**Kick-off: robot vacuum cleaner with two rotating mops**

A consumer floor-care brand wants a robot for homes with hard floors, rugs and pets, and has asked us to make it under contract: 30,000 a year. Its shop price leaves a factory cost of 120 euros, without the docking station. We mould and assemble small appliances. One set of moulds must carry the volume, and the line works by hand with powered screwdrivers, so nothing may need adjusting or matching there.

What the brand needs:

- It passes under furniture: housing at most 370 mm across and 95 mm high. Brushes and pads may reach past the housing. Mass under 5 kg.
- Suction 7 kPa. Rated power 72 W at 14.4 V. Three hours on a charge.
- At least 250 ml of dust and 70 ml of water.
- The mops press on the floor with at least 8 N together, and rise at least 7 mm on carpet.
- It travels at 0.25 m/s or more and crosses door sills of 12 mm.
- It maps rooms in the dark and keeps off stairs.
- Owners can clear hair from everything that turns on the floor without tools.
- Household safety to IEC 60335-2-2. Lifting the robot stops wheels, brushes, mops and fan, even if the controller hangs.

It must fit the brand's present station, which:

- gives 20 V, 1.5 A through two contacts 62 mm apart at the rear, 26 to 40 mm above the floor;
- draws dust downward through an opening of 30 x 11 mm on the centreline, 116 mm ahead of the contacts;
- pushes water in at the rear, 52 mm left of the centreline and 35 mm up.

---

**What the brief comes to**

Three hours from a 7 Ah pack at 14.4 V (101 Wh) leaves 34 W on average. Half the cells would leave 17 W, less than the 20 W ratings of the wheel and mop motors together. So I take eight 18650 cells, a block of 135 x 38 x 38 mm, and everything else is packed round it.

At 4.2 kg the robot weighs 41 N. With the mops pressing 10 N on the floor, I estimate 12 N on the front caster and 19 N on the two drive wheels. With the mops up and the tank full, each wheel carries about 19 N.

**Seeing out from under a sofa**

A lidar turret on the lid sees all round, but its head needs 14 mm of clear height: 86 + 14 = 100 mm, over the limit of 95. The lidar therefore stands inside the nose and looks through a dark, infrared-passing strip in the bumper. From its place 120 mm ahead of the centre it sees about 108 degrees to each side, less the shadows of some posts and leads. It is blind to the rear. A camera with line lasers looks out below it, and six cliff sensors watch the floor.

**Roller, bin and mops in one circle**

The station fixes the emptying port about 46 mm behind the centre. The roller goes ahead of it and the mops behind. A shallow bin over the roller alone would hold 159 x 55 x 21 mm, or 184 ml. A deep trough between the roller housing and the air duct brings it to about 290 ml and puts its floor over the port.

The pads are 124 mm across, on centres 126 mm apart, and reach 12.7 mm past the housing at the rear corners. The price is a strip of 2 mm between them that isn't wiped.

**One gear train for wheels and mops**

Four bought gear motors would be simple, but the cost aim speaks for plain brushed 370 motors and our own moulded gears. Three stages, 12:42, 12:48 and 12:48, give 56:1. The same pinion, first gear and second gear serve both wheels and both mops, so three moulds make 360,000 gears a year.

At a wheel, 6 mN m x 56 x 0.78 gives 0.26 N m, or 7.6 N at the 34 mm radius. Two wheels push with 15 N. With the mops down, grip at a friction of 0.6 ends at 11 N, so the motors aren't the limit. At the 0.6 N m peak the last mesh carries 0.6 / 0.0192 = 31 N, and the acetal pinion sees about 31 / (4.5 x 0.8 x 0.3) = 29 MPa.

Each gear case is also the wheel's swing arm and pivots about its motor. An idler lengthens it from 55.5 to 70 mm. Without the idler, and with the motor in the same place, the tyre would stand in the circle that the side brush sweeps. The arm drops the wheel by 30 mm. Its spring pulls 15 N at a lever of 32.5 mm, 7 N at the wheel. With what the wheel's own pull adds, that stays below the 9.5 N that the wheel carries with the mops down, up to a pull of 5.5 N, just short of slipping. So the body rests on its stops and the pads keep their load.

**Lifting wet pads without another motor**

A separate lift motor for each pad costs two more drives. Instead the mop motor reverses. A roller clutch then holds the spindle from turning, and two ramps on the last gear raise its cross pin by 8 mm in 110 degrees. Forward, the backs of the ramps drive the pin. The stopped gearbox is to hold the pad up: the ramp's flatter crest turns about 8 N into 0.02 N m at the gear, or 0.4 mN m at the motor. If the motor's own friction proves smaller, its bridge has to feed a holding current.

Each pad presses with 5 N. At a mean radius of 43 mm and a friction of 0.6 it needs 0.13 N m; the drive gives 0.2. The clutch is rated at 0.8 N m, above the 0.5 N m peak.

**A roller that follows the floor**

The 38 mm roller hangs in a frame on 40 mm arms and floats by 6 mm. Its motor lies above the tunnel, 39 mm from the roller's axis; a gear pair and a toothed belt span this distance and give 7:1. The drive's 0.054 N m is 2.8 N at the vanes' tips. A folded EPDM bellows joins the moving mouth to the opening in the chassis under the bin.

**Sills**

The bumper's lower edge is 15.4 mm up. Two skids, 6 mm above the floor, lift the nose before the 26 mm caster meets the sill, and the roller's guard has a 14 degree ramp. The belly, at 10.5 mm, slides over a 12 mm sill. If it hangs there, each wheel has its spring's 7 N and what its own pull adds, 32 mm below the pivot of the trailing arm: 7 / (1 - 0.6 x 32 / 70) = 9.6 N. Two wheels then grip with 12 N, and the other 22 N drag with 7 N at a friction of 0.3. Springs of 12 N would leave 9 N against 8 N, which is too close.

The weakest moment is the wheels' own climb. A square edge meets them 26 mm ahead of the axle and 22 mm below it, and so asks for a friction of 26 / 22 = 1.2. Only the tyres' lugs can give that, by hooking over the edge.

**Moulds and materials**

At 30,000 a year nearly all plastic pieces are injection moulded, with 0.6 degrees of draft. The chassis, shells and bumper are PC-ABS, for knocks. Chassis and covers open straight up and down; the bumper needs slides for its windows. Gear cases are PA6-GF30, which holds pins and bearings in place. In the gear trains acetal runs on PA6, except at the wheels' idler: it meets the shared first gear, PA6 on PA6. Flat seals are cut on steel-rule dies. Axles are cold headed, which wastes less steel than turning 60,000 a year.

Motors, blower, lidar, camera, pump, bearings, belt and battery are bought.

**Leads and hoses**

The main board lies over the battery with keyed sockets along its edges. Leads run outside the bin well, with slack at the arms and the roller frame. The button's lead has a service loop, so the upper shell can stand beside the chassis while plugged in. The water hoses stay behind the bin, away from the main board.

**Building and servicing**

Gearboxes and the roller module are closed on the bench. The roller module and wheel arms enter from below; mop drives, tank, blower and boards from above. Then come the upper shell and bumper, and from below the battery, the bottom cover and the rear cover. Roller, guard, side brush, pads, bin and lid go in last. Bosses, pins and pockets set the positions, so nothing is adjusted. For service the battery comes out under the bottom cover.

**Check against the brief**

- Housing: 330 mm across, 86 high. Met.
- Mass: 4.2 kg. Met, as an estimate.
- Suction: the blower is rated at 7 kPa; at the floor, to be tested. Missed when everything runs: the limit on power then leaves at most 7 x (37.5 / 45)^(2/3) = 6.2 kPa. Does the brand accept that?
- Power: the bought units' ratings add up to 79.5 W without the boards and the loudspeaker, 34.5 W of it beside the blower. When everything runs, the controller therefore holds the blower to 72 - 34.5 = 37.5 W, less what the boards and the loudspeaker take. Not shown yet: the ratings of the wheel, mop and roller motors are only about their shaft power (at a mop, 5 mN m at 11,500 rpm is 6 W), and they take more. The motors' intake must be measured and the blower's limit lowered to suit.
- Three hours: missed at 72 W, which empties the pack in 1.4 hours. At a mean of 34 W, to be tested. At 72 W they take 216 Wh, over twice the pack that fits: does the brand accept a quiet mode, with less suction?
- Dust: about 290 ml. Met.
- Water: about 1,600 mm2 x 52 mm = 83 ml, 4 ml of it below the outlet. Met. Shutting off when full is missed: there is no level sensor, and excess runs through a standpipe onto the left pad. People slip on puddles, so a float must shut the inlet of a full tank. Its size and lever have to be worked out for the pressure of the station's pump, and tried out against it. It may cost 9 ml of water at most.
- Mops: 10 N together, 8 mm lift. Met by calculation; whether they stay up is to be measured.
- Speed: 84 rpm on 68 mm wheels give 0.30 m/s. Met.
- Sills of 12 mm: 12 N of grip against 7 N of drag with the belly on the sill, by calculation. The wheels' climb isn't shown: it asks for twice the friction of 0.6. Lugs that hook over a square edge must be worked out, then tested on one.
- Mapping and stairs: to be tested, with the blind rear.
- Cleaning without tools: met for roller and pads; for caster wheel and side brush, to be tested. A screw would ask for a tool at the brush, so two fingers of its hub snap 0.4 mm deep into a neck of the shaft. I estimate that they let go at 15 to 30 N, the more the drier the PA6 is; a pull-off test must show it, and another the caster pin's force. Missed for the drive wheels, which don't come off. They have no room to slide off in their bays: does the brand accept tools there?
- Safety: cutting the drives when lifted is met by design, since a drop switch at each wheel opens their supply without the controller. None has a brake, so their run-down must be timed, and a brake added where it lasts too long. The standard is to be tested.
- Station: contacts, dust port and water inlet lie at the given places. Met; docking is to be tested. The station's 30 W cover the charger's 16.8 V x 1.3 A = 22 W.
- Volume and line: 30,000 a year from one set of moulds, with no adjusting. Met by design; cycle times are to be tested.
- 120 euros: not costed; a priced parts list has to show it. Shared gears, brushed motors and the reversing lift serve it.

The model that follows doesn't have the float yet. I hold its release for the float, the tyres' lugs, the motors' intake, the drives' run-down, the cost, the pull-off tests and the brand's answers on suction, quiet mode and tools.

design.py (build123d, millimetres) builds the pieces and their assembly, and ends with product, the parts list, where each made piece names the folder of its shop programs. Its other words: bodies: what moves as one, the first standing still; joins: how the copies of a body hold; joints: a tree, each at 0 in the pose drawn; stops: copies that meet at the end of a range; couples: gears, screws, belts and cables; followers: pushed along until they touch; rolls: how it runs on the floor; springs: their two ends; cables: drawn only; order: each copy with the way it comes from, and how far; show: about six seconds of the product at work; along: threaded on before the wire is fixed; bends: pressed aside as the other moves; yearly: how many are made in a year; spec: the ratings, loads, sizes and flows of such a product; drives: what moves each axis. Part 1 of 4:

FILE: design.py
"""Robot vacuum cleaner with two rotating mops. The nose points to -y; the robot's left side is +x."""

import functools
import math

from build123d import *


# Mouldings
WALL = 3.5  # chassis, covers, upper shell, lid and bumper
ROOF = 3  # over the chassis's pockets
RIB = 2.4  # at the root
THIN = 1.8  # small housings
DRAFT = 0.6  # degrees, on every wall along the pull
BOSS_D, PILOT_D, CLEAR_D = 6.2, 2.3, 3.2  # for 2.9 thread-forming screws
SMALL_BOSS_D, SMALL_PILOT_D, SMALL_CLEAR_D = 5, 1.7, 2.4  # for 2.2 screws
PILOT_DEPTH, SMALL_PILOT_DEPTH = 10, 7
EAR, SUNK = 2, 0.8  # thickness of screwed ears, and what is left under the sunk heads of thin covers

# Body
BODY_R, BODY_H = 165, 86
FLOOR_Z = 18  # underside of the chassis
FLOOR_TOP = FLOOR_Z + WALL
NOSE_R, NOSE_WALL, NOSE_RIM_Z, NOSE_WALL_Z = 157.2, 3.2, 30, 61  # the chassis behind the bumper
SKIRT_Y = 30  # where the rear wall begins
SEAM_Z = 40  # chassis meets upper shell
DECK_R, DECK_Z = 156.8, 78
DECK_TOP = DECK_Z + WALL
SHOULDER_R = 7.5
LID_R = 154.5
LID_Z = BODY_H - WALL
LID_RECESS_Z = DECK_TOP + 2  # over the bumper's tabs and the bin's handle
COVER_Z, COVER_R = 10.5, 150  # bottom cover
COVER_TOP = COVER_Z + WALL
POST_TOP = 66
SHELL_POSTS = [(66, -108), (-66, -108), (140, 53.5), (-140, 53.5), (13, 151.5)]
COVER_SCREWS = [(36, -104), (-36, -104), (66, -121), (-66, -121)]
COVER_REAR_SCREWS = [(45, -51), (-45, -51)]
REAR_COVER_Z, REAR_COVER_SCREWS = 15.4, [(96, 39), (-96, 39), (149, 39), (-149, 39), (0, 135.5)]
LID_MAGNETS, LID_MAGNET_D = [(58, -60), (-58, -60), (48, 90), (-48, 90)], 10
SKID_X, SKID_Z, SKID_Y = 38, 6, (-145, -125, -119, -110)  # two runners lift the nose onto a sill ahead of the caster
VENT_X, VENT_Z, VENT_COUNT, VENT_PITCH = -76, (47, 65), 9, 4.4  # exhaust grille

# Button
BUTTON_Y, BUTTON_L, BUTTON_W, BUTTON_RIM = -57.5, 58, 26, 3.3
BUTTON_BOARD_Z, BUTTON_BOARD = 71, (76, 20)
BUTTON_SCREWS = [(33, BUTTON_Y), (-33, BUTTON_Y)]
BUTTON_STROKE, BUTTON_FLOAT = 0.25, 0.3  # it rests on its switch, clear of the deck

# Bumper; its angles run from the nose toward +x
BUMPER_Z, BUMPER_TOP, BUMPER_END, BUMPER_STROKE = 17.8, 84, 25, 4
FLANGE_R, FLANGE_Z = 158.5, 81.7
STRIP_Z, STRIP_ANGLE, STRIP_T, MULLION_ANGLE = (64, 75.5), 65, 1.7, 22
WINDOW_W, WINDOW_H, WINDOW_Z, PANE_T = 70, 20, 44.5, 1.2
SIDE_WINDOW_ANGLE, SIDE_WINDOW = 73.5, (17.2, 10.5)
STRIP_MID = sum(STRIP_Z) / 2
RETAINER_Z, RETAINER_R = 15.4, 156.3
RETAINER_SCREW_R, RETAINER_ANGLES, RETAINER_BOSS_TOP = 160.2, (10, -10, 48, -48, 76, -76), 26.5
TAB_X, TAB_W, TAB_POST_Y, TAB_POST_D, LOW_POST_AT = 80, 16, -116, 5, (28, -146)  # posts in slots guide it, above and below
LEVER_AT, LEVER_Z, LEVER_H = (75, -125), 39, 5.8  # sprung bumper arms
LEVER_NOSE_ANGLE, LEVER_SWING = 40.5, 10
BUMP_SWITCH_AT = (42, -119.5)
LEVER_SPRING_X, LEVER_SPRING_Y, LEVER_SPRING_Z, LEVER_PEG_D = 55, -102.6, 47.5, 2.4

# Sealed microswitch 18.5 x 6.5 x 5.3, from its holes. It trips 0.8 in, and is pressed half way from there to its end
SWITCH_PITCH, SWITCH_FREE, SWITCH_TRAVEL, SWITCH_PRESS, SWITCH_T, SWITCH_PLUNGER_X = 13, 7.2, 2.1, 1.45, 5.3, -2.7

# Three-stage gearbox of wheels and mops: x from the motor to the output, z from the motor's face
PINION_TEETH, SHIFT, BACKLASH = 12, 0.3, 0.08  # shift and backlash in modules
STAGES = [(0.5, 42), (0.6, 48), (0.8, 48)]  # module, teeth of the wheel
GEAR_X = [sum(m * (PINION_TEETH + z) / 2 for m, z in STAGES[:k + 1]) for k in range(3)]
IDLER_TEETH, IDLER_X = 29, 10.4  # in the wheel arms, between the pinion and the first gear
ARM_GEAR_X = [x + STAGES[0][0] * IDLER_TEETH for x in GEAR_X]
ARM_L, MOP_L = ARM_GEAR_X[2], GEAR_X[2]
CASE_WALL, CASE_SPLIT, CASE_ROOM, CASE_DEPTH = 2.5, 10.5, 13.1, 15.1
FIRST_PLANE, SECOND_PLANE = (3.1, 7.6), (8.3, 12.3)
CASE_RADII = (13.6, 22.4)  # round the motor and round the output gear
CASE_SCREWS = [(14, 18.2), (14, -18.2), (ARM_L + 25, 0)]
GEAR_PIN_D, GEAR_PIN_SEAT, GEAR_PIN_Z = 2, 1.98, 0.9  # pressed into both halves
MOTOR_370 = dict(d=24.4, length=30.8, shaft=2, out=8.3, boss=6.45, thread=3, centres=17)  # face of a 370 can: two M3, 17 apart
MOTOR_385 = dict(d=27.7, length=37.8, shaft=2.3, out=12, boss=10, thread=2.5, centres=16)  # face of a 385 can: two M2.5, 16 apart

# Drive wheels
WHEEL_D, WHEEL_W, TRACK, RIM_D, TREAD_LUGS = 68, 18, 230, 58, 20
AXLE_Y, AXLE_Z = 14.5, WHEEL_D / 2  # behind the centre of mass, with a full tank too, and beyond the side brush's reach
PIVOT_Z, ARM_DROP = 32, 25
ARM_RISE = math.degrees(math.asin((AXLE_Z - PIVOT_Z) / ARM_L))
PIVOT_Y = AXLE_Y - ARM_L * math.cos(math.radians(ARM_RISE))
CASE_X = TRACK / 2 + WHEEL_W / 2 + 1
MOTOR_TUBE_R, MOTOR_TUBE_L, SADDLE_X, THRUST_R = 14.6, 33, 94.5, 16.3
HORN_L, HORN_ANGLE, HORN_RADII, PEG_D = 33, 100, (9, 4), 4.4
ARM_ROOF = AXLE_Z + CASE_RADII[1]
ARM_WALL_X = CASE_X + CASE_DEPTH + 1.2
WHEEL_SPRING_X, WHEEL_HOOK_Y, WHEEL_SPRING_D = 133, 36, 8
DROP_SWITCH_X = 115.3
WHEEL_COVER_Z, WHEEL_COVER_SCREWS = 11.5, [(78.8, -66), (145.6, -30)]

# Caster
CASTER_Y, CASTER_D, CASTER_W, CASTER_TRAIL = -121, 26, 22, 7
CASTER_WELL_D, CASTER_ROOF, CASTER_BOSS_Z, CASTER_BOSS_TOP, STEM_D = 47, 33.5, 31.85, 40.3, 5
CASTER_PIN, CASTER_THROAT, THRUST_WASHER = (3, 26), 2.6, (9, 0.5, 5.1)  # the wheel's pin snaps out of the fork
FINGER_T, FINGER_ROOT_Z, FINGER_SLIT = 3.2, 21.5, 1.3  # the spring finger beside the pin in each cheek

# Roller
ROLLER_Y, ROLLER_D, ROLLER_L, SLEEVE_D, VANES, VANE_TWIST = -8, 38, 165, 23, 4, 36
ROLLER_Z, VANE_RELIEF = ROLLER_D / 2, (1.3, 17)  # depth and length, at the idle end
FRAME_ARM, FRAME_FLOAT = 40, (-3.8, 5)
TUNNEL_R, TUNNEL_X, TUNNEL_LOW, GUARD_LOW = 21, (-96, 83.3), -12, -14.3
GUARD_RAMP, GUARD_Y, GUARD_WINDOW_Y = 14, (-28.3, 28.8), (-18.3, 15.7)  # ahead of the roller's axis the guard rises at this angle
MOUTH_W, MOUTH_Y, MOUTH_GAP = 55, (11, 25), 2.2  # from the roller's axis; on the upper stop its rim lies level, so far under the roof
LATCH_X, LATCH_W, LATCH_BITE = 55, 10, 0.75
BELLOWS_WALL, BELLOWS_FOLD, BELLOWS_BEAD, GASKET_W = 0.8, 5.5, (1.3, 1.8), 4  # the bead's width and height
BELT_X, BELT_LEAN = 85.5, 21  # the motor's face; the drive leans forward
PULLEY_TEETH, BELT_TEETH, BELT_W, BELT_CENTRES, BELT_Z = (16, 32), 50, 4, 25.49, 10.1  # GT2 belt
BELT_SPAN = GEAR_X[0] + BELT_CENTRES
BELT_RADII, PULLEY_FLANGE = (12.8, 14.4), (6.7, 7.8)
BELT_SCREWS = [(22, 16.4), (22, -16.4), (-15.4, 0)]
FRAME_BOSS_Y = 25.6
CAVITY_ROOF = 49
CAVITY_TOP = CAVITY_ROOF + ROOF

# Side brush
BRUSH_AT, BRUSH_R, BRUSH_ARM_R, BRUSH_ANGLE, BRUSH_W = (-110, -89), 88, 40, 260, 6
BRUSH_MOTOR_AT, BRUSH_EARS, BRUSH_EAR_Z = (-88.5, -89), [(-127, -80), (-107.5, -105), (-79, -106)], 28

# Mops
MOP_AT, MOP_LEAN, MOP_FACE_Z = (63, 97), 15, 44
PAD_D, PAD_T, DISC_D, DISC_T, HEX_AF = 124, 4, 118, 2.5, 7
MOP_LIFT, LIFT_LEAD, LIFT_TURN, LIFT_SPARE = 8, 30, 110, 15  # the spare degrees let the spring press the pad on the floor
CREST_LEAD = 16  # the ramps' last stretch: too steep for the pin to stick on, too flat to turn the stopped gearbox
SPINDLE_W, SPINDLE_T, SPINDLE_Z, CROSS_PIN_Z, CROSS_PIN_D = 4.9, 3.4, (9, 58), 44, 2
KEY_SLEEVE_D, KEY_SLEEVE_Z, KEY_SLOT, CLUTCH_D = 7.99, (25, 39.5), (5, 3.5), 12
CAM_RADII, TOWER_TOP = (4.9, 7.5), 71.5
MOP_SCREWS, MOP_CASE_SCREWS = [(15.5, 19.9), (15.5, -19.9), (MOP_L + 25.6, 0)], [(36, 22.4), (36, -22.4)]  # to the chassis; base to case
MOP_EAR_Z = MOP_FACE_Z - CASE_SPLIT - EAR
NOZZLES = [(22, 111), (-29.5, 115)]

# Bin and air path
BIN_X, BIN_Y, BIN_DEEP_Y, BIN_TOP = 81.2, (-3, 74.5), (29.5, 57.3), 76
BIN_FLOORS = (53, 23.5, 46)  # undersides: over the roller, deep part, under the filter
INLET, DRAIN, OUTLET = (55, 6.5, 18.5), (30, 40.2, 51.5), (100, 66, 72.2)  # width, y from, y to
FILTER_Y, FILTER_T, FILTER_TOP, PLEATS, PLEAT_H = 54, 11.5, 73, 85, 7.7
FILTER_TAB_X, FILTER_TAB = 50, (18, 12)  # width and reach
TAPE_T, TAPE_GAP = 1.5, 1  # foam seals, free and squeezed
BIN_HOOK_Y, BIN_HOOK_W, BIN_LEDGE_Z, BIN_POSTS = 28, 14, 63, [(60, 10), (60, 66)]
HANDLE_AT, HANDLE_X, HANDLE_PIN_D, HANDLE_HOLE_D = (41, 80.4), 35, 1.97, 2.2  # over the bin's centre of mass
BIN_MAGNET_AT = (-58, 4.5)
PLENUM = [(-52, 60), (52, 60), (52, 73), (32, 73), (12, 100), (12, 129), (-22, 129), (-22, 80), (-30, 73), (-52, 73)]
PLENUM_TOP = 42
BLOWER_AT, BLOWER_Z, BLOWER_H, BLOWER_EYE_D = (-7, 112), 45.2, 20.3, 26
BLOWER_EARS = [(-31, 86), (30, 101), (-42, 116)]
EXHAUST_Y, EXHAUST_TOP, EXHAUST_SCREWS = (128, 149.4), 66, [(-72, 123), (-88, 123)]

# Water
TANK_R, TANK_TOP, TANK_WALL = 158.2, 76.4, 1.2
TANK_PLAN = [(30, 111), (44, 111), (54, 120), (97, 120), (97, 165), (19.5, 165), (19.5, 141), (30, 120)]
TANK_SCREWS = [(32, 147), (72, 129)]
REFILL_X, REFILL_Y, REFILL_Z, REFILL_D = 52, 146.6, 35, 6
TANK_OUTLET_AT, SPIGOT_D, SPIGOT_BORE = (143.5, 26), 3.4, 1.5
OVERFLOW_AT, OVERFLOW_D, OVERFLOW_Z = (52, 129), 8.4, (REAR_COVER_Z + 0.2, TANK_TOP - 1.6)  # a standpipe over the left pad; it vents the tank too
PUMP_AT, PUMP_SCREWS, PUMP_EAR_Z = (-42, 133, 32), [(-60, 123.5), (-60, 142.5)], 27
PUMP_PORTS = [(6, -5.5), (3, 5.5)]  # inlet and outlet, from the rotor's axis
TEE_AT = (NOZZLES[1][0], PUMP_AT[1] + PUMP_PORTS[1][0], PUMP_AT[2] + PUMP_PORTS[1][1])
TEE_SCREW, TEE_EAR_Z = (-35, 130.8), TEE_AT[2] - 3

# Electrics
BATTERY, BATTERY_Y, BATTERY_ROOF = (135, 38, 38), -75.3, 53
PACK_SOCKET_AT, PACK_SOCKET, PACK_PLUG_H, PACK_LEAD_Z = (62, -47.8), (19.7, 8.5, 9.4), 16.5, 24  # JST VH under the main board
PACK_POSTS, PACK_HOLE_D = [(3.96 * k, 0.55) for k in range(-2, 3)], 1.7
BOARD_T, BOARD_Z = 1.6, 59
BOARD_PLAN = [(-68, -101), (-57, -101), (-57, -113), (-23, -113), (-23, -98), (23, -98), (23, -113), (54, -113), (54, -82),
              (68, -82), (68, -56), (75, -56), (75, -42), (34, -42), (34, -9), (-68, -9)]
BOARD_SCREWS = [(-50, -91), (46, -91), (-50, -16), (28, -16), (56, -59.5)]
DOCK_BOARD, DOCK_BOARD_Z, DOCK_SCREWS = (-30, 7.2, 140.5, 158.5), 30, [(-27, 153.5), (0, 146)]
DOCK_WINDOW, CONTACT_ANGLES, CONTACT_W, CONTACT_T, CONTACT_LEGS = (20, 13), (169, 191), 12, 0.3, (14, 8)
CONTACT_R, CONTACT_GAP = 163.6, 1.8
PLUG_SERIES = {"ZH": (1.5, 3, 3.5, 6, 1), "PH": (2, 3.9, 4.5, 8, 2), "XH": (2.5, 4.9, 5.75, 9.8, 3)}  # JST: pitch, ends, width, mated height, amps
PLUG_KINDS = {  # series and poles; on the main board, sockets of one kind have the same pin-out
    "Two-pole plug": ("PH", 2), "Three-pole plug": ("PH", 3), "Four-pole plug": ("PH", 4), "Six-pole plug": ("PH", 6), "Seven-pole plug": ("PH", 7),
    "Switch plug": ("ZH", 2), "Sensor plug": ("ZH", 3), "Lidar plug": ("ZH", 4), "Camera plug": ("ZH", 6),
    "Roller plug": ("XH", 2), "Blower plug": ("XH", 6)}
SOCKETS = {name: (kind, *place) for kind, places in {  # on the main board: x, y, angle
    "Switch plug": {"drop right": (-63.5, -58, 90), "drop left": (63.5, -60.5, 90), "bump right": (-28.5, -108.5, 0), "bump left": (28, -108.5, 0)},
    "Sensor plug": {"cliff 1": (37.5, -108.5, 0), "cliff 2": (-38, -108.5, 0), "cliff 3": (57, -77, 90), "cliff 4": (-63.5, -42, 90),
                    "cliff 5": (57, -68.5, 90), "cliff 6": (-63.5, -15.5, 90), "wall": (-63.5, -50.5, 90), "carpet": (49, -99.5, 0),
                    "lift right": (-63.5, -33, 90), "lift left": (29.5, -37, 90)},
    "Two-pole plug": {"side brush": (-63.5, -91, 90), "mop right": (-63.5, -23, 90), "mop left": (29.5, -27, 90), "pump": (-39, -13.5, 0)},
    "Three-pole plug": {"speaker": (47.5, -108.5, 0)}, "Four-pole plug": {"button": (12, -13.5, 0)},
    "Six-pole plug": {"wheel right": (-63.5, -71, 90), "wheel left": (63.5, -72, 90)}, "Seven-pole plug": {"dock": (-6.5, -13.5, 0)},
    "Lidar plug": {"lidar": (-11, -93.5, 0)}, "Camera plug": {"camera": (9, -93.5, 0)},
    "Roller plug": {"roller": (32, -46.5, 0)}, "Blower plug": {"blower": (-25.5, -13.5, 0)}}.items() for name, place in places.items()}
DOCK_SOCKET, BUTTON_SOCKET = ("Six-pole plug", -16.5, 153.5, 0), ("Four-pole plug", 19, BUTTON_Y + 2, 0)
RADIO_AT, ANTENNA_AT = (-38, -52), (-76, -20)
LIDAR_Y, LIDAR_Z, LIDAR_SCREWS, LIDAR_PINS = -120, 43.5, [(30, -130), (-30, -112)], [(-30, -130), (30, -112)]
CAMERA_Y, CAMERA_SCREWS, CAMERA_EAR_Z = (-154.3, -142), [(37, -142), (-37, -142)], 38
CLIFF, CLIFF_EAR_X, CLIFF_EAR_Z = (15, 7, 11), 11, FLOOR_TOP + 7
CLIFF_AT = [(53, -135, 21.5), (149, -10, 90), (137, 72, -64)]  # x, y, angle of the left ones: at the nose, outside the wheel, behind it
WALL_SENSOR_R, WALL_SENSOR_Z, WALL_SENSOR_SCREW = (151, 157), 65, (-6, -147)  # as seen at the nose; it stays clear of the bumper's stroke
SPEAKER_AT, CARPET_AT = (103, -88.8), (78.4, -88)

SIDES = (1, -1)  # left, right
LEAN = math.tan(math.radians(DRAFT))


# ---------------------------------------------------------------- sketches and features

def polar(r, angle):
    return r * math.cos(math.radians(angle)), r * math.sin(math.radians(angle))


def around(r, angle):
    """A point on the body's circle, so many degrees from the nose toward +x."""
    return polar(r, angle - 90)


def outline(*corners):
    """A sketch through corners (x, y) or (x, y, radius)."""
    if sum(a[0] * b[1] - a[1] * b[0] for a, b in zip(corners, corners[1:] + corners[:1])) < 0:
        corners = corners[::-1]
    face = Face(Wire.make_polygon([c[:2] for c in corners]))
    for x, y, *radius in corners:
        if radius and radius[0]:
            face = face.fillet_2d(radius[0], [face.vertices().sort_by_distance((x, y, 0))[0]])
    return face


def rect(x0, x1, y0, y1, r=0):
    return outline((x0, y0, r), (x1, y0, r), (x1, y1, r), (x0, y1, r))


def centred(w, h, r=0, x=0, y=0):
    return rect(x - w / 2, x + w / 2, y - h / 2, y + h / 2, r)


def disc(d):
    return Face(Wire.make_circle(d / 2))


def hexagon(af):
    return outline(*[polar(af / math.sqrt(3), 60 * k) for k in range(6)])


def link(r0, r1, length, start=0):
    """Two circles on the x axis and their tangents."""
    a = math.degrees(math.acos((r0 - r1) / length))
    near = [Vector(start, 0) + Vector(*polar(r0, t)) for t in (a, 180, -a)]
    far = [Vector(start + length, 0) + Vector(*polar(r1, t)) for t in (-a, 0, a)]
    return Face(Wire([Edge.make_three_point_arc(*near), Edge.make_line(near[2], far[0]),
                      Edge.make_three_point_arc(*far), Edge.make_line(far[2], near[0])]))


def oval(length, width):
    return link(width / 2, width / 2, length - width, (width - length) / 2)


def grown(face, by):
    return Face(face.outer_wire().offset_2d(by))


def pad(sketch, z0, z1):
    """A straight extrusion."""
    return Solid.extrude(Pos(0, 0, z0) * sketch, (0, 0, z1 - z0))


def drafted(sketch, z0, z1, draft=DRAFT):
    """An extrusion that has the sketch's size at z0 and narrows toward z1."""
    solid = pad(sketch, z0, z1)
    walls = [f for f in solid.faces() if abs(f.normal_at().Z) < 0.5]
    return solid.draft(walls, Plane((0, 0, z0), z_dir=(0, 0, 1 if z1 > z0 else -1)), draft)


def along_x(sketch, x0, x1):
    """An extrusion of a sketch in (y, z)."""
    return Plane.YZ * pad(sketch, x0, x1)


def along_y(sketch, y0, y1):
    """An extrusion of a sketch in (x, z)."""
    return Plane.XZ * pad(sketch, -y0, -y1)


def pins(points, d, z0, z1):
    return [Solid.make_cylinder(d / 2, abs(z1 - z0), Plane((x, y, min(z0, z1)))) for x, y in points]


def cones(points, d0, d1, z0, z1):
    (z0, d0), (z1, d1) = sorted([(z0, d0), (z1, d1)])
    return [Solid.make_cone(d0 / 2, d1 / 2, z1 - z0, Plane((x, y, z0))) for x, y in points]


def bosses(points, d, z0, z1):
    """Drafted round posts, rooted at z0, d across at their tip z1."""
    return cones(points, d + 2 * LEAN * abs(z1 - z0), d, z0, z1)


def seats(points, mouth, end, d):
    """Straight holes with a lead-in."""
    return pins(points, d, mouth, end) + cones(points, d + 0.6, d, mouth, mouth + math.copysign(0.3, end - mouth))


def pilots(points, mouth, end, d=PILOT_D):
    """Drafted holes for thread-forming screws, d across at half their depth."""
    return bosses(points, d - LEAN * abs(end - mouth), mouth, end) + cones(points, d + 0.7, d - 0.1, mouth, mouth + math.copysign(0.4, end - mouth))


def cross_pin(d, y, z, x0, x1):
    return Solid.make_cylinder(d / 2, abs(x1 - x0), Plane((min(x0, x1), y, z), z_dir=(1, 0, 0)))


def turned(*profile, angles=None):
    """A revolve of corners (r, z) about z, all round or between two angles from the nose."""
    if not angles:
        return Solid.revolve(Plane.XZ * outline(*profile), 360, Axis.Z)
    return Rot(0, 0, angles[0] - 90) * Solid.revolve(Plane.XZ * outline(*profile), angles[1] - angles[0], Axis.Z)


def rib(start, end, root, tip):
    """A straight rib between two points of the plan."""
    way = Vector(*end) - Vector(*start)
    return Pos(*start) * Rot(0, 0, math.degrees(math.atan2(way.Y, way.X))) * drafted(rect(0, way.length, -RIB / 2, RIB / 2), root, tip)


def both(*solids):
    return [s for solid in solids for s in (solid, solid.mirror(Plane.YZ))]


def mirrored(points):
    return [(s * x, y) for s in SIDES for x, y in points]


def cut(*solids):
    add(list(solids), mode=Mode.SUBTRACT)


def keep(solid):
    add(solid, mode=Mode.INTERSECT)


def gear_outline(module, teeth, shift):
    """Involute teeth at 20 degrees. A pinion or idler has a tooth on the x axis, a wheel (shift < 0) a gap."""
    alpha = math.radians(20)
    pitch = module * teeth / 2
    base, tip, root = pitch * math.cos(alpha), pitch + module * (1 + shift), pitch - module * (1.25 - shift)

    def half(r):
        a = math.acos(min(base / r, 1))
        at_pitch = (math.pi / 2 + 2 * shift * math.tan(alpha) - BACKLASH) / teeth
        return math.degrees(at_pitch + math.tan(alpha) - alpha - math.tan(a) + a)

    start, edges = max(base, root), []
    flank = (start, start + 0.45 * (tip - start), tip)
    for k in range(teeth):
        mid = 360 / teeth * (k + (shift < 0) / 2)
        rise, fall = ([polar(r, mid + side * half(r)) for r in flank[::-side]] for side in (-1, 1))
        edges += [Edge.make_three_point_arc(*rise), Edge.make_line(rise[2], fall[0]), Edge.make_three_point_arc(*fall)]
        after = mid + 360 / teeth - half(start)
        gap = [fall[2], *([polar(root, mid + half(start)), polar(root, after)] if root < base else []), polar(start, after)]
        edges += [Edge.make_line(a, b) for a, b in zip(gap, gap[1:])]
    return Face(Wire(edges))


def pulley_radius(teeth):
    """Over the lands of a GT2 pulley."""
    return teeth / math.pi - 0.254


def pulley_outline(teeth):
    r, edges = pulley_radius(teeth), []
    half = math.degrees(0.74 / (r + 0.254))
    for k in range(teeth):
        mid = 360 / teeth * k
        edges += [Edge.make_three_point_arc(polar(r, mid - half), polar(r - 0.8, mid), polar(r, mid + half)),
                  Edge.make_three_point_arc(polar(r, mid + half), polar(r, mid + 180 / teeth), polar(r, mid + 360 / teeth - half))]
    return Face(Wire(edges))


# ---------------------------------------------------------------- places

ORIGIN = [(0, 0)]
FRAME_PIVOT_Y, BELLOWS_Y = ROLLER_Y - FRAME_ARM, ROLLER_Y + sum(MOUTH_Y) / 2
ROLLER_PLACE = Pos(0, ROLLER_Y, ROLLER_Z)
ROLLER_AXIS = Location(Plane((0, ROLLER_Y, ROLLER_Z), x_dir=(0, 1, 0), z_dir=(1, 0, 0)))
BELT_WAY = Vector(0, *polar(1, BELT_LEAN - 90))
BELT_PLACE = Location(Plane(Vector(BELT_X, ROLLER_Y, ROLLER_Z) - BELT_WAY * BELT_SPAN, x_dir=BELT_WAY, z_dir=(1, 0, 0)))
BELT_EARS = [(BELT_SPAN + x, y) for x, y in (polar(r, 90 - BELT_LEAN) for r in (FRAME_BOSS_Y, -FRAME_BOSS_Y))]
PEG_AT, DROPPED_PEG_AT = (Vector(PIVOT_Y, PIVOT_Z) + Vector(*polar(HORN_L, HORN_ANGLE - drop)) for drop in (0, ARM_DROP))
DROP_SWITCH_Y = DROPPED_PEG_AT.X + PEG_D / 2 + SWITCH_FREE - SWITCH_PRESS
DROP_SWITCH_Z = DROPPED_PEG_AT.Y - SWITCH_T / 2
WALL_SENSOR_PLACE = Rot(0, 0, -SIDE_WINDOW_ANGLE)
LEVER_TAIL_Y = BUMP_SWITCH_AT[1] - SWITCH_FREE + SWITCH_PRESS


def arm_place(side):
    return Location(Plane((side * CASE_X, PIVOT_Y, PIVOT_Z), x_dir=(0, *polar(1, ARM_RISE)), z_dir=(side, 0, 0)))


def mop_place(side):
    x, y = polar(1, -MOP_LEAN)
    return Location(Plane((side * (MOP_AT[0] + MOP_L * x), MOP_AT[1] + MOP_L * y, MOP_FACE_Z), x_dir=(-side * x, -y, 0), z_dir=(0, 0, -1)))


def mop_axis(side):
    return Pos(side * MOP_AT[0], MOP_AT[1]) * Rot(0, 0, -side * MOP_LEAN)


def spot(place, x=0, y=0, z=0):
    return tuple((place * Pos(x, y, z)).position)


def switch_holes(x, y):
    """The outer and the inner one."""
    return [(x + s * SWITCH_PITCH / 2, y) for s in SIDES]


DROP_PIN, DROP_SCREW = switch_holes(DROP_SWITCH_X, DROP_SWITCH_Y)
BUMP_SCREW, BUMP_PIN = switch_holes(*BUMP_SWITCH_AT)
MOP_BOSSES = [spot(mop_place(s), x, y)[:2] for s in SIDES for x, y in MOP_SCREWS]
CLIFF_PLACES = [Pos(s * x, y) * Rot(0, 0, 90 + s * (angle - 90)) for x, y, angle in CLIFF_AT for s in SIDES]
NOSE_CLIFFS, REAR_CLIFFS = CLIFF_PLACES[:2], CLIFF_PLACES[4:]
WALL_SCREW = [spot(WALL_SENSOR_PLACE, *WALL_SENSOR_SCREW)[:2]]
CLIFF_SCREWS = [spot(place, CLIFF_EAR_X)[:2] for place in CLIFF_PLACES]
RETAINER_SCREWS = [around(RETAINER_SCREW_R, a) for a in RETAINER_ANGLES]


def skin_r(z):
    """The outer radius at a height: the body narrows upward by its draft."""
    return BODY_R - LEAN * (z - FLOOR_Z)


def skin_y(x):
    return math.sqrt(BODY_R ** 2 - x ** 2)


def bumper_inner_r(z):
    return skin_r(z) - WALL


# ---------------------------------------------------------------- chassis and covers

# Pockets that open downward: x from, x to, y from, y to, roof
BATTERY_BAY = (-68.5, 68.5, BATTERY_Y - 19.6, BATTERY_Y + 19.6, BATTERY_ROOF)
ROLLER_BAYS = [(-102.2, 102.2, -37.3, 26, CAVITY_ROOF), (-84.3, 84.3, -53.5, -30, CAVITY_ROOF)]
WHEEL_BAYS = [(86.5, 112, -71.3, -39.5, CAVITY_ROOF), (104.5, 128.5, -71.3, AXLE_Y - 39.5, ARM_ROOF),
              (123.5, ARM_WALL_X, -69.8, AXLE_Y + 28.5, ARM_ROOF)]
# Ribs on the left half of the floor: from, to, top. The tall ones keep water from the wheels and the boards
BULKHEAD_Y, MOP_WELL_D, LOW_RIB_TOP = SHELL_POSTS[2][1], 38, 28
FLOOR_RIBS = [((83, BULKHEAD_Y - 1), (103, BULKHEAD_Y - 1), 51), ((126.5, BULKHEAD_Y - 1), (140, BULKHEAD_Y - 1), 51),
              ((140, BULKHEAD_Y), (154.5, BULKHEAD_Y), SEAM_Z - 1), ((139.4, 44.5), (139.4, BULKHEAD_Y), 59),
              ((53, 66), (83, 66), LOW_RIB_TOP), ((63, 59), (63, 79), LOW_RIB_TOP - 0.5), ((72, 82), (120, 82), LOW_RIB_TOP),
              ((80, 97), (131, 97), LOW_RIB_TOP),
              ((116, BULKHEAD_Y), (116, 114.5), LOW_RIB_TOP - 0.5), ((74, 108.5), (122, 108.5), LOW_RIB_TOP),
              ((89, BULKHEAD_Y - 1), (89, 108.5), LOW_RIB_TOP - 0.5),
              ((46, -97), (46, -112), 36), ((12, -142), (12, -155), 29)]
# Ties from bosses to the walls beside them
TIES = [(LIDAR_SCREWS[0], (24.5, -128.4), CASTER_ROOF + ROOF - 0.3), (LIDAR_SCREWS[1], (-24.5, -113.6), CASTER_ROOF + ROOF - 0.3),
        (BRUSH_EARS[0], (-132, -83.2), BRUSH_EAR_Z - 0.5), (BRUSH_EARS[1], (-111.5, -109), BRUSH_EAR_Z - 0.5), (REAR_COVER_SCREWS[4], (0, 130), 26),
        *[((x, y), (1.08 * x, y), 29) for x, y in mirrored(WHEEL_COVER_SCREWS[:1])]]
SADDLE_R = MOTOR_TUBE_R - LEAN * (CASE_X - SADDLE_X) + 0.2


def bay(x0, x1, y0, y1, roof, wall=0):
    return drafted(rect(x0 - wall, x1 + wall, y0 - wall, y1 + wall, 2 + wall), FLOOR_Z, roof + (ROOF if wall else 0))


def tyre_bay(wall=0):
    arch = outline((-41 - wall, FLOOR_Z), (-39 - wall, 70.5 + wall, 36 + wall), (36.5 + wall, 70.5 + wall, 33 + wall), (37.3 + wall, FLOOR_Z))
    return Pos(0, AXLE_Y) * (along_x(arch, 95, 135) & drafted(rect(104.5 - wall, 125.3 + wall, -50, 50), FLOOR_Z, 80))


def notch(r, y, z, low):
    """A bearing seat in (y, z) that opens downward."""
    a = math.degrees(math.atan(2 * LEAN))
    top = [Vector(y, z) + Vector(*polar(r, t)) for t in (a, 90, 180 - a)]
    feet = [Vector(y + s * (r + 2 * LEAN * (z - low)), low) for s in (-1, 1)]
    return Face(Wire([Edge.make_three_point_arc(*top), *(Edge.make_line(p, q) for p, q in zip([top[2], *feet], [*feet, top[0]]))]))


def horn_stop_y():
    """Where the roof's edge stops the horn at full drop."""
    nx, nz = polar(1, HORN_ANGLE - ARM_DROP - 90 + math.degrees(math.asin((HORN_RADII[0] - HORN_RADII[1]) / HORN_L)))
    return PIVOT_Y + (HORN_RADII[0] - nz * (ARM_ROOF + ROOF - PIVOT_Z)) / nx


def bellows_plan(grow):
    return centred(MOUTH_W + 3.7 + 2 * grow, MOUTH_Y[1] - MOUTH_Y[0] + 3.7 + 2 * grow, 4.5 + grow, 0, BELLOWS_Y)


def plenum_plan(grow=0):
    plan = outline(*[(x, y, 2.5) for x, y in PLENUM])
    return grown(plan, grow) if grow else plan


def drain_port():
    """The station empties the bin through it."""
    return rect(-DRAIN[0] / 2 - 4, DRAIN[0] / 2 + 4, DRAIN[1] - 0.5, DRAIN[2] + 3.5, 2)


def guide_slot(x, y):
    """For a post of the bumper's guides, which its ends stop."""
    return Pos(x, y) * Rot(0, 0, 90) * oval(TAB_POST_D + 0.1 + BUMPER_STROKE, TAB_POST_D + 0.8)


def skirt_end(z0, z1):
    """Keeps what lies behind the bumper's ends."""
    return drafted(rect(-200, 200, SKIRT_Y + 2 * LEAN * (z0 - FLOOR_Z), 200), z0, z1)


def skirt_return(root, tip, outer_x):
    """The short walls that close the body behind the bumper's ends."""
    return both(drafted(rect(153.7, outer_x, SKIRT_Y, SKIRT_Y + 3.2), root, tip))


@functools.cache
def make_chassis():
    caster = [(0, CASTER_Y)]
    standing = [(LIDAR_SCREWS, LIDAR_Z), (CAMERA_SCREWS, CAMERA_EAR_Z), (BRUSH_EARS, BRUSH_EAR_Z), (MOP_BOSSES, MOP_EAR_Z),
                (BLOWER_EARS + EXHAUST_SCREWS, PLENUM_TOP), (mirrored([BUMP_SCREW]), LEVER_Z)]
    small = [(DOCK_SCREWS, DOCK_BOARD_Z), (PUMP_SCREWS, PUMP_EAR_Z), (CLIFF_SCREWS, CLIFF_EAR_Z), ([TEE_SCREW], TEE_EAR_Z)]
    from_below = COVER_SCREWS + mirrored(WHEEL_COVER_SCREWS)
    levers, lever_top = mirrored([LEVER_AT]), LEVER_Z + LEVER_H + 0.3
    with BuildPart() as chassis:
        # Floor, rear wall and the rim behind the bumper
        add(turned((0, FLOOR_Z), (BODY_R, FLOOR_Z), (skin_r(SEAM_Z), SEAM_Z), (skin_r(SEAM_Z) - WALL + 0.5, SEAM_Z),
                   (BODY_R - WALL, FLOOR_TOP), (0, FLOOR_TOP)))
        keep(skirt_end(FLOOR_Z, SEAM_Z + 1))
        add(bosses(ORIGIN, 2 * NOSE_R, FLOOR_Z, FLOOR_TOP))
        add(turned((NOSE_R - NOSE_WALL, FLOOR_TOP), (NOSE_R, FLOOR_TOP), (NOSE_R - 0.4, NOSE_WALL_Z), (NOSE_R - NOSE_WALL + 0.4, NOSE_WALL_Z),
                   angles=(-101.6, 101.6))
            - drafted(rect(-200, 200, SKIRT_Y - 3, 200), NOSE_WALL_Z, NOSE_RIM_Z))
        add(skirt_return(FLOOR_Z, SEAM_Z, BODY_R - 4.4))
        # Gaps for the camera, the bumper's arms, the wheel housings, and the bumper's bosses and posts
        cut(drafted(rect(-34, 34, -170, -140), NOSE_WALL_Z, NOSE_RIM_Z),
            *both(Rot(0, 0, 43) * drafted(rect(-24, 24, -170, -140), NOSE_WALL_Z, NOSE_RIM_Z)),
            *both(drafted(rect(130, 170, -70, -38), NOSE_WALL_Z, FLOOR_TOP)),
            *[drafted(centred(8.6, 15, 3.5, x, y + 3.5), NOSE_WALL_Z, FLOOR_Z) for x, y in RETAINER_SCREWS],
            *both(drafted(guide_slot(LOW_POST_AT[0], LOW_POST_AT[1] + BUMPER_STROKE / 2), FLOOR_TOP, FLOOR_Z)))

        # Housings of battery, roller, wheels and caster; walls of the bin well and of the plenum
        behind_bumper = drafted(disc(2 * NOSE_R + 4.4), FLOOR_Z, DECK_Z)
        add([bay(*b, WALL) for b in [BATTERY_BAY, *ROLLER_BAYS]] + both(tyre_bay(ROOF), *[bay(*b, WALL) & behind_bumper for b in WHEEL_BAYS]))
        add(both(drafted(rect(ARM_WALL_X, ARM_WALL_X + 4.6, PIVOT_Y - 4.2, PIVOT_Y + 4.2, 1), FLOOR_Z, PIVOT_Z + 4.2)))
        add(bosses(caster, CASTER_WELL_D + 2 * WALL, FLOOR_Z, CASTER_ROOF + ROOF) + bosses(caster, 10, CASTER_ROOF + 1, CASTER_BOSS_TOP))
        add(both(drafted(rect(BIN_X + 0.4, BIN_X + 3, 27, 71), FLOOR_TOP, CAVITY_TOP - 0.5),
                 drafted(rect(53, BIN_X + 2, 58, 60), FLOOR_TOP, PLENUM_TOP - 1.5)))
        add(both(*[rib(start, end, FLOOR_TOP, top) for start, end, top in FLOOR_RIBS])
            + bosses(mirrored([MOP_AT]), MOP_WELL_D, FLOOR_TOP, LOW_RIB_TOP + 0.3))
        cut(*bosses(mirrored([MOP_AT]), MOP_WELL_D - 2 * RIB, LOW_RIB_TOP + 0.3, FLOOR_TOP))
        add(drafted(plenum_plan(2.2), FLOOR_TOP, PLENUM_TOP - TAPE_GAP))
        cut(drafted(plenum_plan(0.2), PLENUM_TOP, FLOOR_TOP))
        add(bosses(mirrored([(40, 63.5)]), 2.6, FLOOR_TOP, PLENUM_TOP))  # carry the duct cover's front edge
        cut(*[bay(*b) for b in [BATTERY_BAY, *ROLLER_BAYS]], *both(tyre_bay(), *[bay(*b) for b in WHEEL_BAYS]))
        cut(*bosses(caster, CASTER_WELL_D - 0.3, FLOOR_Z, CASTER_ROOF))
        add(bosses(caster, THRUST_WASHER[0], CASTER_ROOF, CASTER_BOSS_Z))
        cut(*seats(caster, CASTER_BOSS_Z, CASTER_BOSS_TOP, STEM_D + 0.15))

        # Seats of the wheel arms and of the roller frame
        add(both(drafted(rect(SADDLE_X - 1.5, SADDLE_X + 1.5, -72.5, -38.5), CAVITY_ROOF + 1, PIVOT_Z)))
        cut(*both(along_x(notch(SADDLE_R, PIVOT_Y, PIVOT_Z, PIVOT_Z - 1), SADDLE_X - 2, SADDLE_X + 2),
                  along_x(notch(2.1, PIVOT_Y, PIVOT_Z, FLOOR_Z), ARM_WALL_X - 1, ARM_WALL_X + 3)
                  & drafted(rect(130, ARM_WALL_X + 2.8, -70, -40), FLOOR_Z, 40),
                  along_x(notch(2.65, FRAME_PIVOT_Y, ROLLER_Z, FLOOR_Z - 1), 83, 88)))
        cut(*both(pad(rect(110.5, 138.5, -69, horn_stop_y(), 1), ARM_ROOF, ARM_ROOF + ROOF)))  # the horns stand through the roof
        add(bosses(mirrored([(WHEEL_SPRING_X, WHEEL_HOOK_Y)]), PEG_D - 0.2, ARM_ROOF + ROOF, PEG_AT.Y + 4))
        # Each drop switch sits on a pin and a screw boss
        add([boss for tip in (DROP_SWITCH_Z - 10.2, DROP_SWITCH_Z) for boss in bosses(mirrored([DROP_SCREW]), BOSS_D, ARM_ROOF + 1, tip)]
            + bosses(mirrored([DROP_PIN]), 4.4, ARM_ROOF + 1, DROP_SWITCH_Z) + pins(mirrored([DROP_PIN]), 3, DROP_SWITCH_Z, DROP_SWITCH_Z + 2.8))
        cut(*pilots(mirrored([DROP_SCREW]), DROP_SWITCH_Z, DROP_SWITCH_Z - 9))

        # Pedestal of the wall sensor, which lies against its face
        x, y = WALL_SENSOR_SCREW
        add(WALL_SENSOR_PLACE * drafted(rect(x - 3, x + 3, y - 2.7, y + 2.7, 1), ARM_ROOF + 1, WALL_SENSOR_Z))
        cut(*pilots(WALL_SCREW, WALL_SENSOR_Z, WALL_SENSOR_Z - SMALL_PILOT_DEPTH, SMALL_PILOT_D))

        # Openings: the air's, with a groove for the bellows; roller motor and belt case; the battery's socket and lead; the wheels' leads
        cut(pad(bellows_plan(-1.3), CAVITY_ROOF, CAVITY_TOP),
            pad(bellows_plan(BELLOWS_BEAD[0] - 0.1) - bellows_plan(0), CAVITY_ROOF, CAVITY_ROOF + BELLOWS_BEAD[1]),
            pad(outline((38, -41, 2), (83, -41, 1), (83, -38.3), (101.5, -38.3, 2), (101.5, 8, 2), (84, 8, 1), (84, -4.6), (38, -4.6, 2)),
                CAVITY_ROOF, CAVITY_TOP),
            pad(centred(PACK_SOCKET[0] + 2, PACK_SOCKET[1] + 1.2, 1, *PACK_SOCKET_AT), CAVITY_ROOF, BATTERY_ROOF + ROOF),
            drafted(centred(8, 8, 0, PACK_SOCKET_AT[0], BATTERY_BAY[3] + 1), FLOOR_Z, PACK_LEAD_Z + 4),
            *both(pad(rect(87.4, 92.4, -69, -57, 2), CAVITY_ROOF, CAVITY_TOP)))

        # Posts of the upper shell, and screw bosses; the tall ones are cored from below
        add(bosses(SHELL_POSTS, 9.8, FLOOR_TOP, POST_TOP) + bosses(from_below, BOSS_D - 0.6, FLOOR_TOP, FLOOR_Z + PILOT_DEPTH + 1.5)
            + [b for points, top in standing for b in bosses(points, BOSS_D, FLOOR_TOP, top)]
            + bosses(LIDAR_PINS, 3.8, FLOOR_TOP, LIDAR_Z) + pins(LIDAR_PINS, 2.4, LIDAR_Z, LIDAR_Z + 2.5)
            + bosses(levers, 7.4, FLOOR_TOP, LEVER_Z) + bosses(levers, 5.4, LEVER_Z, lever_top)
            + bosses(BOARD_SCREWS[2:4], SMALL_BOSS_D, CAVITY_TOP, BOARD_Z)
            + bosses(BOARD_SCREWS[:2] + BOARD_SCREWS[4:], SMALL_BOSS_D, BATTERY_ROOF + ROOF, BOARD_Z)
            + bosses(COVER_REAR_SCREWS, BOSS_D - 0.6, CAVITY_ROOF, FLOOR_Z)
            + bosses(REAR_COVER_SCREWS, SMALL_BOSS_D, FLOOR_TOP, FLOOR_Z + SMALL_PILOT_DEPTH + 1.5)
            + [b for points, top in small for b in bosses(points, SMALL_BOSS_D, FLOOR_TOP, top)])
        add([rib(start, end, FLOOR_TOP, top) for start, end, top in TIES])
        add([rib((-58, y), (24, y), CAVITY_TOP, BOARD_Z - 2.5) for y in (-46, -31)])  # stiffen the roof under the main board
        holes = bosses(SHELL_POSTS, 6.2, FLOOR_Z, POST_TOP - WALL) + pins(SHELL_POSTS, CLEAR_D, POST_TOP - WALL, POST_TOP)
        for points, top in standing + [(levers, lever_top)]:
            holes += pilots(points, top, max(top - PILOT_DEPTH, FLOOR_Z + 1.2))
            if top - PILOT_DEPTH > FLOOR_TOP + 2:
                holes += bosses(points, 3, FLOOR_Z, top - PILOT_DEPTH - 1.5)
        holes += pilots(from_below + COVER_REAR_SCREWS, FLOOR_Z, FLOOR_Z + PILOT_DEPTH) + bosses(COVER_REAR_SCREWS, 3, CAVITY_TOP,
            FLOOR_Z + PILOT_DEPTH + 1.5)
        holes += pilots(BOARD_SCREWS, BOARD_Z, BOARD_Z - 5.4, SMALL_PILOT_D) + pilots(REAR_COVER_SCREWS, FLOOR_Z, FLOOR_Z + SMALL_PILOT_DEPTH,
            SMALL_PILOT_D)
        for points, top in small:
            holes += pilots(points, top, top - SMALL_PILOT_DEPTH, SMALL_PILOT_D)
        cut(*holes)

        # Pedestals of the bumper switches and springs
        add(both(rib(BUMP_PIN, (BUMP_SCREW[0] - 2, BUMP_SCREW[1]), FLOOR_TOP, LEVER_Z - 0.5), *bosses([BUMP_PIN], 4.4, FLOOR_TOP, LEVER_Z),
                 drafted(rect(LEVER_SPRING_X - 1.5, LEVER_SPRING_X + 1.5, LEVER_SPRING_Y - 1.8, -96), FLOOR_TOP, LEVER_SPRING_Z - 2.5)))
        add(pins(mirrored([BUMP_PIN]), 3, LEVER_Z, LEVER_Z + 2.8)
            + pins(mirrored([(LEVER_SPRING_X, LEVER_SPRING_Y)]), LEVER_PEG_D, LEVER_SPRING_Z - 2.5, LEVER_SPRING_Z + 2.5))

        # Pockets of the floor sensors and the speaker; water nozzles and the overflow's hole
        add([place * drafted(centred(CLIFF[0] + 3.4, CLIFF[1] + 3.4, 2.4), FLOOR_TOP, CLIFF_EAR_Z - 0.5) for place in CLIFF_PLACES]
            + bosses([CARPET_AT], 15, FLOOR_TOP, FLOOR_TOP + 7) + pins([SPEAKER_AT], 30.6, FLOOR_TOP, FLOOR_TOP + 3)
            + bosses(NOZZLES, 3.4, FLOOR_TOP, FLOOR_TOP + 4))
        cut(*[place * drafted(centred(CLIFF[0] + 0.2, CLIFF[1] + 0.2, 0.9), FLOOR_TOP + CLIFF[2], FLOOR_TOP) for place in CLIFF_PLACES],
            *bosses([CARPET_AT], 12.1, FLOOR_TOP + 10, FLOOR_TOP), *pins([SPEAKER_AT], 28.1, FLOOR_TOP, FLOOR_TOP + 3),
            *pins([SPEAKER_AT], 24, FLOOR_TOP - 0.8, FLOOR_TOP))
        grille = [(SPEAKER_AT[0] + x, SPEAKER_AT[1] + y) for r, n in ((0, 1), (4.8, 6), (9.6, 12))
                  for x, y in (polar(r, 360 / n * k) for k in range(n))]
        cut(*[place * drafted(centred(CLIFF[0] - 3, CLIFF[1] - 2, 1), FLOOR_Z, FLOOR_TOP) for place in CLIFF_PLACES],
            *pins([CARPET_AT], 10, FLOOR_Z, FLOOR_TOP), *pins(grille, 3, FLOOR_Z, FLOOR_TOP), *pins(NOZZLES, 1.5, FLOOR_Z, FLOOR_TOP + 4),
            *bosses([BRUSH_AT], 14, FLOOR_Z, FLOOR_TOP), *bosses(mirrored([MOP_AT]), 18, FLOOR_Z, FLOOR_TOP),
            *pins(TANK_SCREWS, CLEAR_D, FLOOR_Z, FLOOR_TOP), *bosses([OVERFLOW_AT], OVERFLOW_D + 0.4, FLOOR_Z, FLOOR_TOP),
            drafted(drain_port(), FLOOR_Z, FLOOR_TOP))

        # Rear wall: seats of the dock window, the refill valve and the charging contacts
        cut(drafted(centred(DOCK_WINDOW[0], 10, 0, 0, BODY_R), SEAM_Z, SEAM_Z - DOCK_WINDOW[1]),
            along_y(notch(4.6, REFILL_X, -REFILL_Z, -SEAM_Z - 1), 148, BODY_R).mirror(Plane.XY))
        for angle in CONTACT_ANGLES:
            seat = CONTACT_GAP / 2 - 0.08
            cut(*[Rot(0, 0, angle) * drafted(rect(-CONTACT_W / 2 - 0.4, CONTACT_W / 2 + 0.4, -CONTACT_R + s * seat, -CONTACT_R + s * 3), SEAM_Z,
                                             SEAM_Z - leg - 0.3)
                  for s, leg in zip((-1, 1), CONTACT_LEGS)],
                Rot(0, 0, angle) * pad(centred(CONTACT_W + 0.8, 4, 0, 0, -CONTACT_R), SEAM_Z - 0.9, SEAM_Z))
    return chassis.part


def cover_plan(inset):
    """The bump at its rear edge is the roller frame's lower stop."""
    half = [(110, -160), (110, -76 - inset), (73.5 - inset, -76 - inset, 2), (73.5 - inset, -58.6 + 0.6 * inset), (78 - inset, -56.6 + 0.6 * inset),
            (78 - inset, -37.6 - inset),
            (15 - inset, -37.6 - inset), (15 - inset, -33 - inset, 1)]
    plan = outline(*half, *[(-x, *rest) for x, *rest in half[::-1]])
    notches = both(drafted(centred(12 + 2 * inset, 30 + 2 * inset, 5 + inset, LOW_POST_AT[0], LOW_POST_AT[1] - 5.4), COVER_Z, FLOOR_Z))
    return drafted(plan, FLOOR_Z, COVER_Z) - bosses(mirrored([BRUSH_AT]), 34 + 2 * inset, COVER_Z, FLOOR_Z) - notches

@functools.cache
def make_bottom_cover():
    screws, caster = COVER_SCREWS + COVER_REAR_SCREWS, [(0, CASTER_Y)]
    with BuildPart() as cover:
        add(turned((0, COVER_Z), (COVER_R - 12, COVER_Z, 8), (COVER_R, FLOOR_Z - 1), (COVER_R, FLOOR_Z), (0, FLOOR_Z)))
        keep(cover_plan(0))
        cut(turned((0, COVER_TOP), (COVER_R - 12.6, COVER_TOP, 6), (COVER_R - 2.4, FLOOR_Z), (0, FLOOR_Z)) & cover_plan(2))
        add(bosses(screws, 9.6, COVER_TOP, FLOOR_Z) + bosses(caster, CASTER_WELL_D + 3.6, COVER_TOP, FLOOR_Z)
            + [place * drafted(centred(CLIFF[0] + 2, CLIFF[1] + 2, 3), COVER_TOP, FLOOR_Z) for place in NOSE_CLIFFS])
        # Ribs, two of which locate the battery
        add([rib((-half, y), (half, y), COVER_TOP, FLOOR_Z - 0.4) for half, y in ((90, BATTERY_BAY[2] - 1), (72.5, BATTERY_BAY[3] + 1))]
            + both(*[rib((x, BATTERY_BAY[2] - 1), (x, y), COVER_TOP, FLOOR_Z - 0.6) for x, y in ((50, -130), (80, -122))],
                   rib((20, -55), (20, -38.5), COVER_TOP, FLOOR_Z - 0.6)))
        keep(turned((0, COVER_Z), (COVER_R - 12, COVER_Z, 8), (COVER_R, FLOOR_Z - 1), (COVER_R, FLOOR_Z), (0, FLOOR_Z)))
        nose, toe, heel, tail = SKID_Y
        runner = outline((nose + 1, FLOOR_Z - 1.5), (toe, SKID_Z, 10), (heel, SKID_Z, 10), (tail, COVER_Z), (tail, COVER_Z + 1), (toe - 9, COVER_Z + 2))
        add(both(along_x(runner, SKID_X - 2, SKID_X + 2) & drafted(centred(RIB + 0.2, 60, 0, SKID_X, toe), FLOOR_Z, 0)))
        cut(*bosses(screws, 6.2, COVER_Z, FLOOR_Z - EAR), *pins(screws, CLEAR_D, FLOOR_Z - EAR, FLOOR_Z),
            *bosses(caster, CASTER_WELL_D, COVER_Z, FLOOR_Z),
            *[place * drafted(centred(CLIFF[0] - 1, CLIFF[1] - 1, 1.5), COVER_Z, FLOOR_Z) for place in NOSE_CLIFFS],
            *pins([CARPET_AT], 10, COVER_Z, COVER_TOP))
    return cover.part


def make_rear_cover():
    """The smooth face over the pads."""
    with BuildPart() as cover:
        add(turned((0, REAR_COVER_Z), (BODY_R - 2.2, REAR_COVER_Z, 2), (BODY_R, FLOOR_Z - 0.9), (BODY_R, FLOOR_Z), (0, FLOOR_Z)))
        keep(pad(rect(-200, 200, SKIRT_Y, 200), REAR_COVER_Z, FLOOR_Z))
        wheel = outline((104, 0), (142, 0), (142, AXLE_Y + 29.5, 2), (126, AXLE_Y + 29.5, 2), (126, AXLE_Y + 38, 2), (104, AXLE_Y + 38, 2))
        cut(*both(pad(wheel, REAR_COVER_Z, FLOOR_Z)),
            *[place * pad(centred(CLIFF[0] - 1, CLIFF[1] - 1, 1.5), REAR_COVER_Z, FLOOR_Z) for place in REAR_CLIFFS])
        cut(*pins(REAR_COVER_SCREWS, 4.6, REAR_COVER_Z, FLOOR_Z - SUNK), *pins(REAR_COVER_SCREWS, SMALL_CLEAR_D, REAR_COVER_Z, FLOOR_Z),
            *pins(mirrored([MOP_AT]), 22, REAR_COVER_Z, FLOOR_Z), *pins(NOZZLES, 4, REAR_COVER_Z, FLOOR_Z),
            *pins(TANK_SCREWS, 6.5, REAR_COVER_Z, FLOOR_Z), *pins([OVERFLOW_AT], OVERFLOW_D + 0.6, REAR_COVER_Z, FLOOR_Z),
            pad(drain_port(), REAR_COVER_Z, FLOOR_Z))
    return cover.part


@functools.cache
def make_wheel_cover(side=1):
    """Closes the motor's bay and the seats of the wheel arm and the roller frame."""
    top = WHEEL_COVER_Z + WALL
    with BuildPart() as cover:
        add(drafted(outline((74, -74.5, 2), (137, -74.5, 3), (146.5, -52, 3), (152, -24.5, 3), (140.8, -24.5, 3), (140.8, -62, 1), (123, -62, 1),
                            (123, AXLE_Y - 42.5, 1), (104, AXLE_Y - 42.5, 1),
                            (104, -39.5, 1), (88, -39.5, 1), (88, -42.3), (78.5, -42.3, 2), (78.5, -57), (74, -59, 1)),
                    WHEEL_COVER_Z, top))
        add([drafted(rect(84, 135, -73.8, -71.8), top, FLOOR_Z), *bosses(WHEEL_COVER_SCREWS, 9, top, FLOOR_Z),
             drafted(rect(SADDLE_X - 1.5, SADDLE_X + 1.5, PIVOT_Y - 15.4, PIVOT_Y + 15.4), top, PIVOT_Z - 4),
             drafted(rect(ARM_WALL_X + 0.1, ARM_WALL_X + 2.1, PIVOT_Y - 2.05, PIVOT_Y + 2.05), WHEEL_COVER_Z, PIVOT_Z - 2.05),
             drafted(rect(84.2, 86.8, FRAME_PIVOT_Y - 5, FRAME_PIVOT_Y + 5), top, ROLLER_Z - 2.6)])
        cut(cross_pin(2 * SADDLE_R, PIVOT_Y, PIVOT_Z, SADDLE_X - 2, SADDLE_X + 2),
            *bosses(WHEEL_COVER_SCREWS, 6, WHEEL_COVER_Z, FLOOR_Z - EAR), *pins(WHEEL_COVER_SCREWS, CLEAR_D, FLOOR_Z - EAR, FLOOR_Z))
        if side < 0:
            mirror(about=Plane.YZ, mode=Mode.REPLACE)
    return cover.part


def shell_room():
    return turned((0, SEAM_Z), (skin_r(SEAM_Z) - WALL, SEAM_Z), (skin_r(DECK_Z) - WALL, DECK_Z, SHOULDER_R - WALL), (0, DECK_Z))


@functools.cache
def make_upper_shell():
    well = rect(-BIN_X - 0.6, BIN_X + 0.6, BIN_Y[0] - 0.6, BIN_Y[1] + 0.6, 5)
    with BuildPart() as shell:
        add(turned((0, SEAM_Z), (skin_r(SEAM_Z), SEAM_Z), (skin_r(DECK_TOP), DECK_TOP, SHOULDER_R), (0, DECK_TOP)))
        cut(shell_room() - skirt_return(DECK_Z, SEAM_Z, BODY_R))
        keep(skirt_end(SEAM_Z, DECK_TOP + 1))
        add(drafted(disc(2 * DECK_R), DECK_Z, DECK_TOP))
        # Bin well with a bay for each hook of the bin's lid, ribs and bosses
        add(drafted(rect(-BIN_X - 3.2, BIN_X + 3.2, BIN_Y[0] - 2.6, BIN_Y[1] + 3.4, 7.2), DECK_Z, CAVITY_TOP + 0.2))
        add(both(drafted(rect(BIN_X, BIN_X + 5.4, BIN_HOOK_Y - 12.6, BIN_HOOK_Y + 12.6, 2), DECK_Z, CAVITY_TOP + 0.2)))
        add(both(rib((104, BULKHEAD_Y), (133, BULKHEAD_Y), DECK_Z, CAVITY_TOP + 0.2)))
        add([Rot(0, 0, a) * drafted(rect(-0.7, 0.7, -152, -124), DECK_Z, DECK_Z - 2.5) for a in (20, -20, 45, -45, 70, -70)])
        add(both(*[rib((104, y), (150, y), DECK_Z, DECK_Z - 3.5) for y in (-22, 0, 22)], rib((147, -1), (147, 44), DECK_Z, POST_TOP - 6),
                 rib((104, 43), (148, 43), DECK_Z, POST_TOP)))
        add(bosses(SHELL_POSTS, BOSS_D, DECK_Z, POST_TOP) + bosses(BUTTON_SCREWS, SMALL_BOSS_D, DECK_Z, BUTTON_BOARD_Z + BOARD_T)
            + pins(mirrored([(TAB_X, TAB_POST_Y)]), TAB_POST_D, DECK_TOP, LID_RECESS_Z - 0.2))
        cut(drafted(well, DECK_TOP, CAVITY_TOP),
            *both(drafted(rect(BIN_X - 2, BIN_X + 3.2, BIN_HOOK_Y - 10.3, BIN_HOOK_Y + 10.3, 0.8), DECK_TOP, CAVITY_TOP)))
        cut(Pos(0, BUTTON_Y) * drafted(oval(BUTTON_L - 4, BUTTON_W - 4), DECK_TOP, DECK_Z),
            *pilots(SHELL_POSTS, POST_TOP, DECK_Z), *pilots(BUTTON_SCREWS, BUTTON_BOARD_Z + BOARD_T, DECK_Z, SMALL_PILOT_D),
            *pins(LID_MAGNETS, LID_MAGNET_D + 0.1, DECK_TOP - 2, DECK_TOP), *pins(mirrored([(TAB_X, TAB_POST_Y)]), 2.4, DECK_Z, DECK_TOP + 0.4))
        cut(*[Plane.XZ * drafted(rect(x - 1.4, x + 1.4, *VENT_Z, 1.1), -skin_y(x) - 2, 7 - skin_y(x))
              for x in (VENT_X + VENT_PITCH * (k - (VENT_COUNT - 1) / 2) for k in range(VENT_COUNT))])
    return shell.part


def lid_notches():
    """For the bumper's tabs and for a finger."""
    tabs = [centred(TAB_W + 2, 42, 3, s * TAB_X, TAB_POST_Y - 8.5) for s in SIDES] + [centred(TAB_W + 2, 20, 2, 0, -153)]
    return [pad(plan, DECK_TOP, LID_RECESS_Z) for plan in (*tabs, rect(-20, 20, 145, 160, 4))]
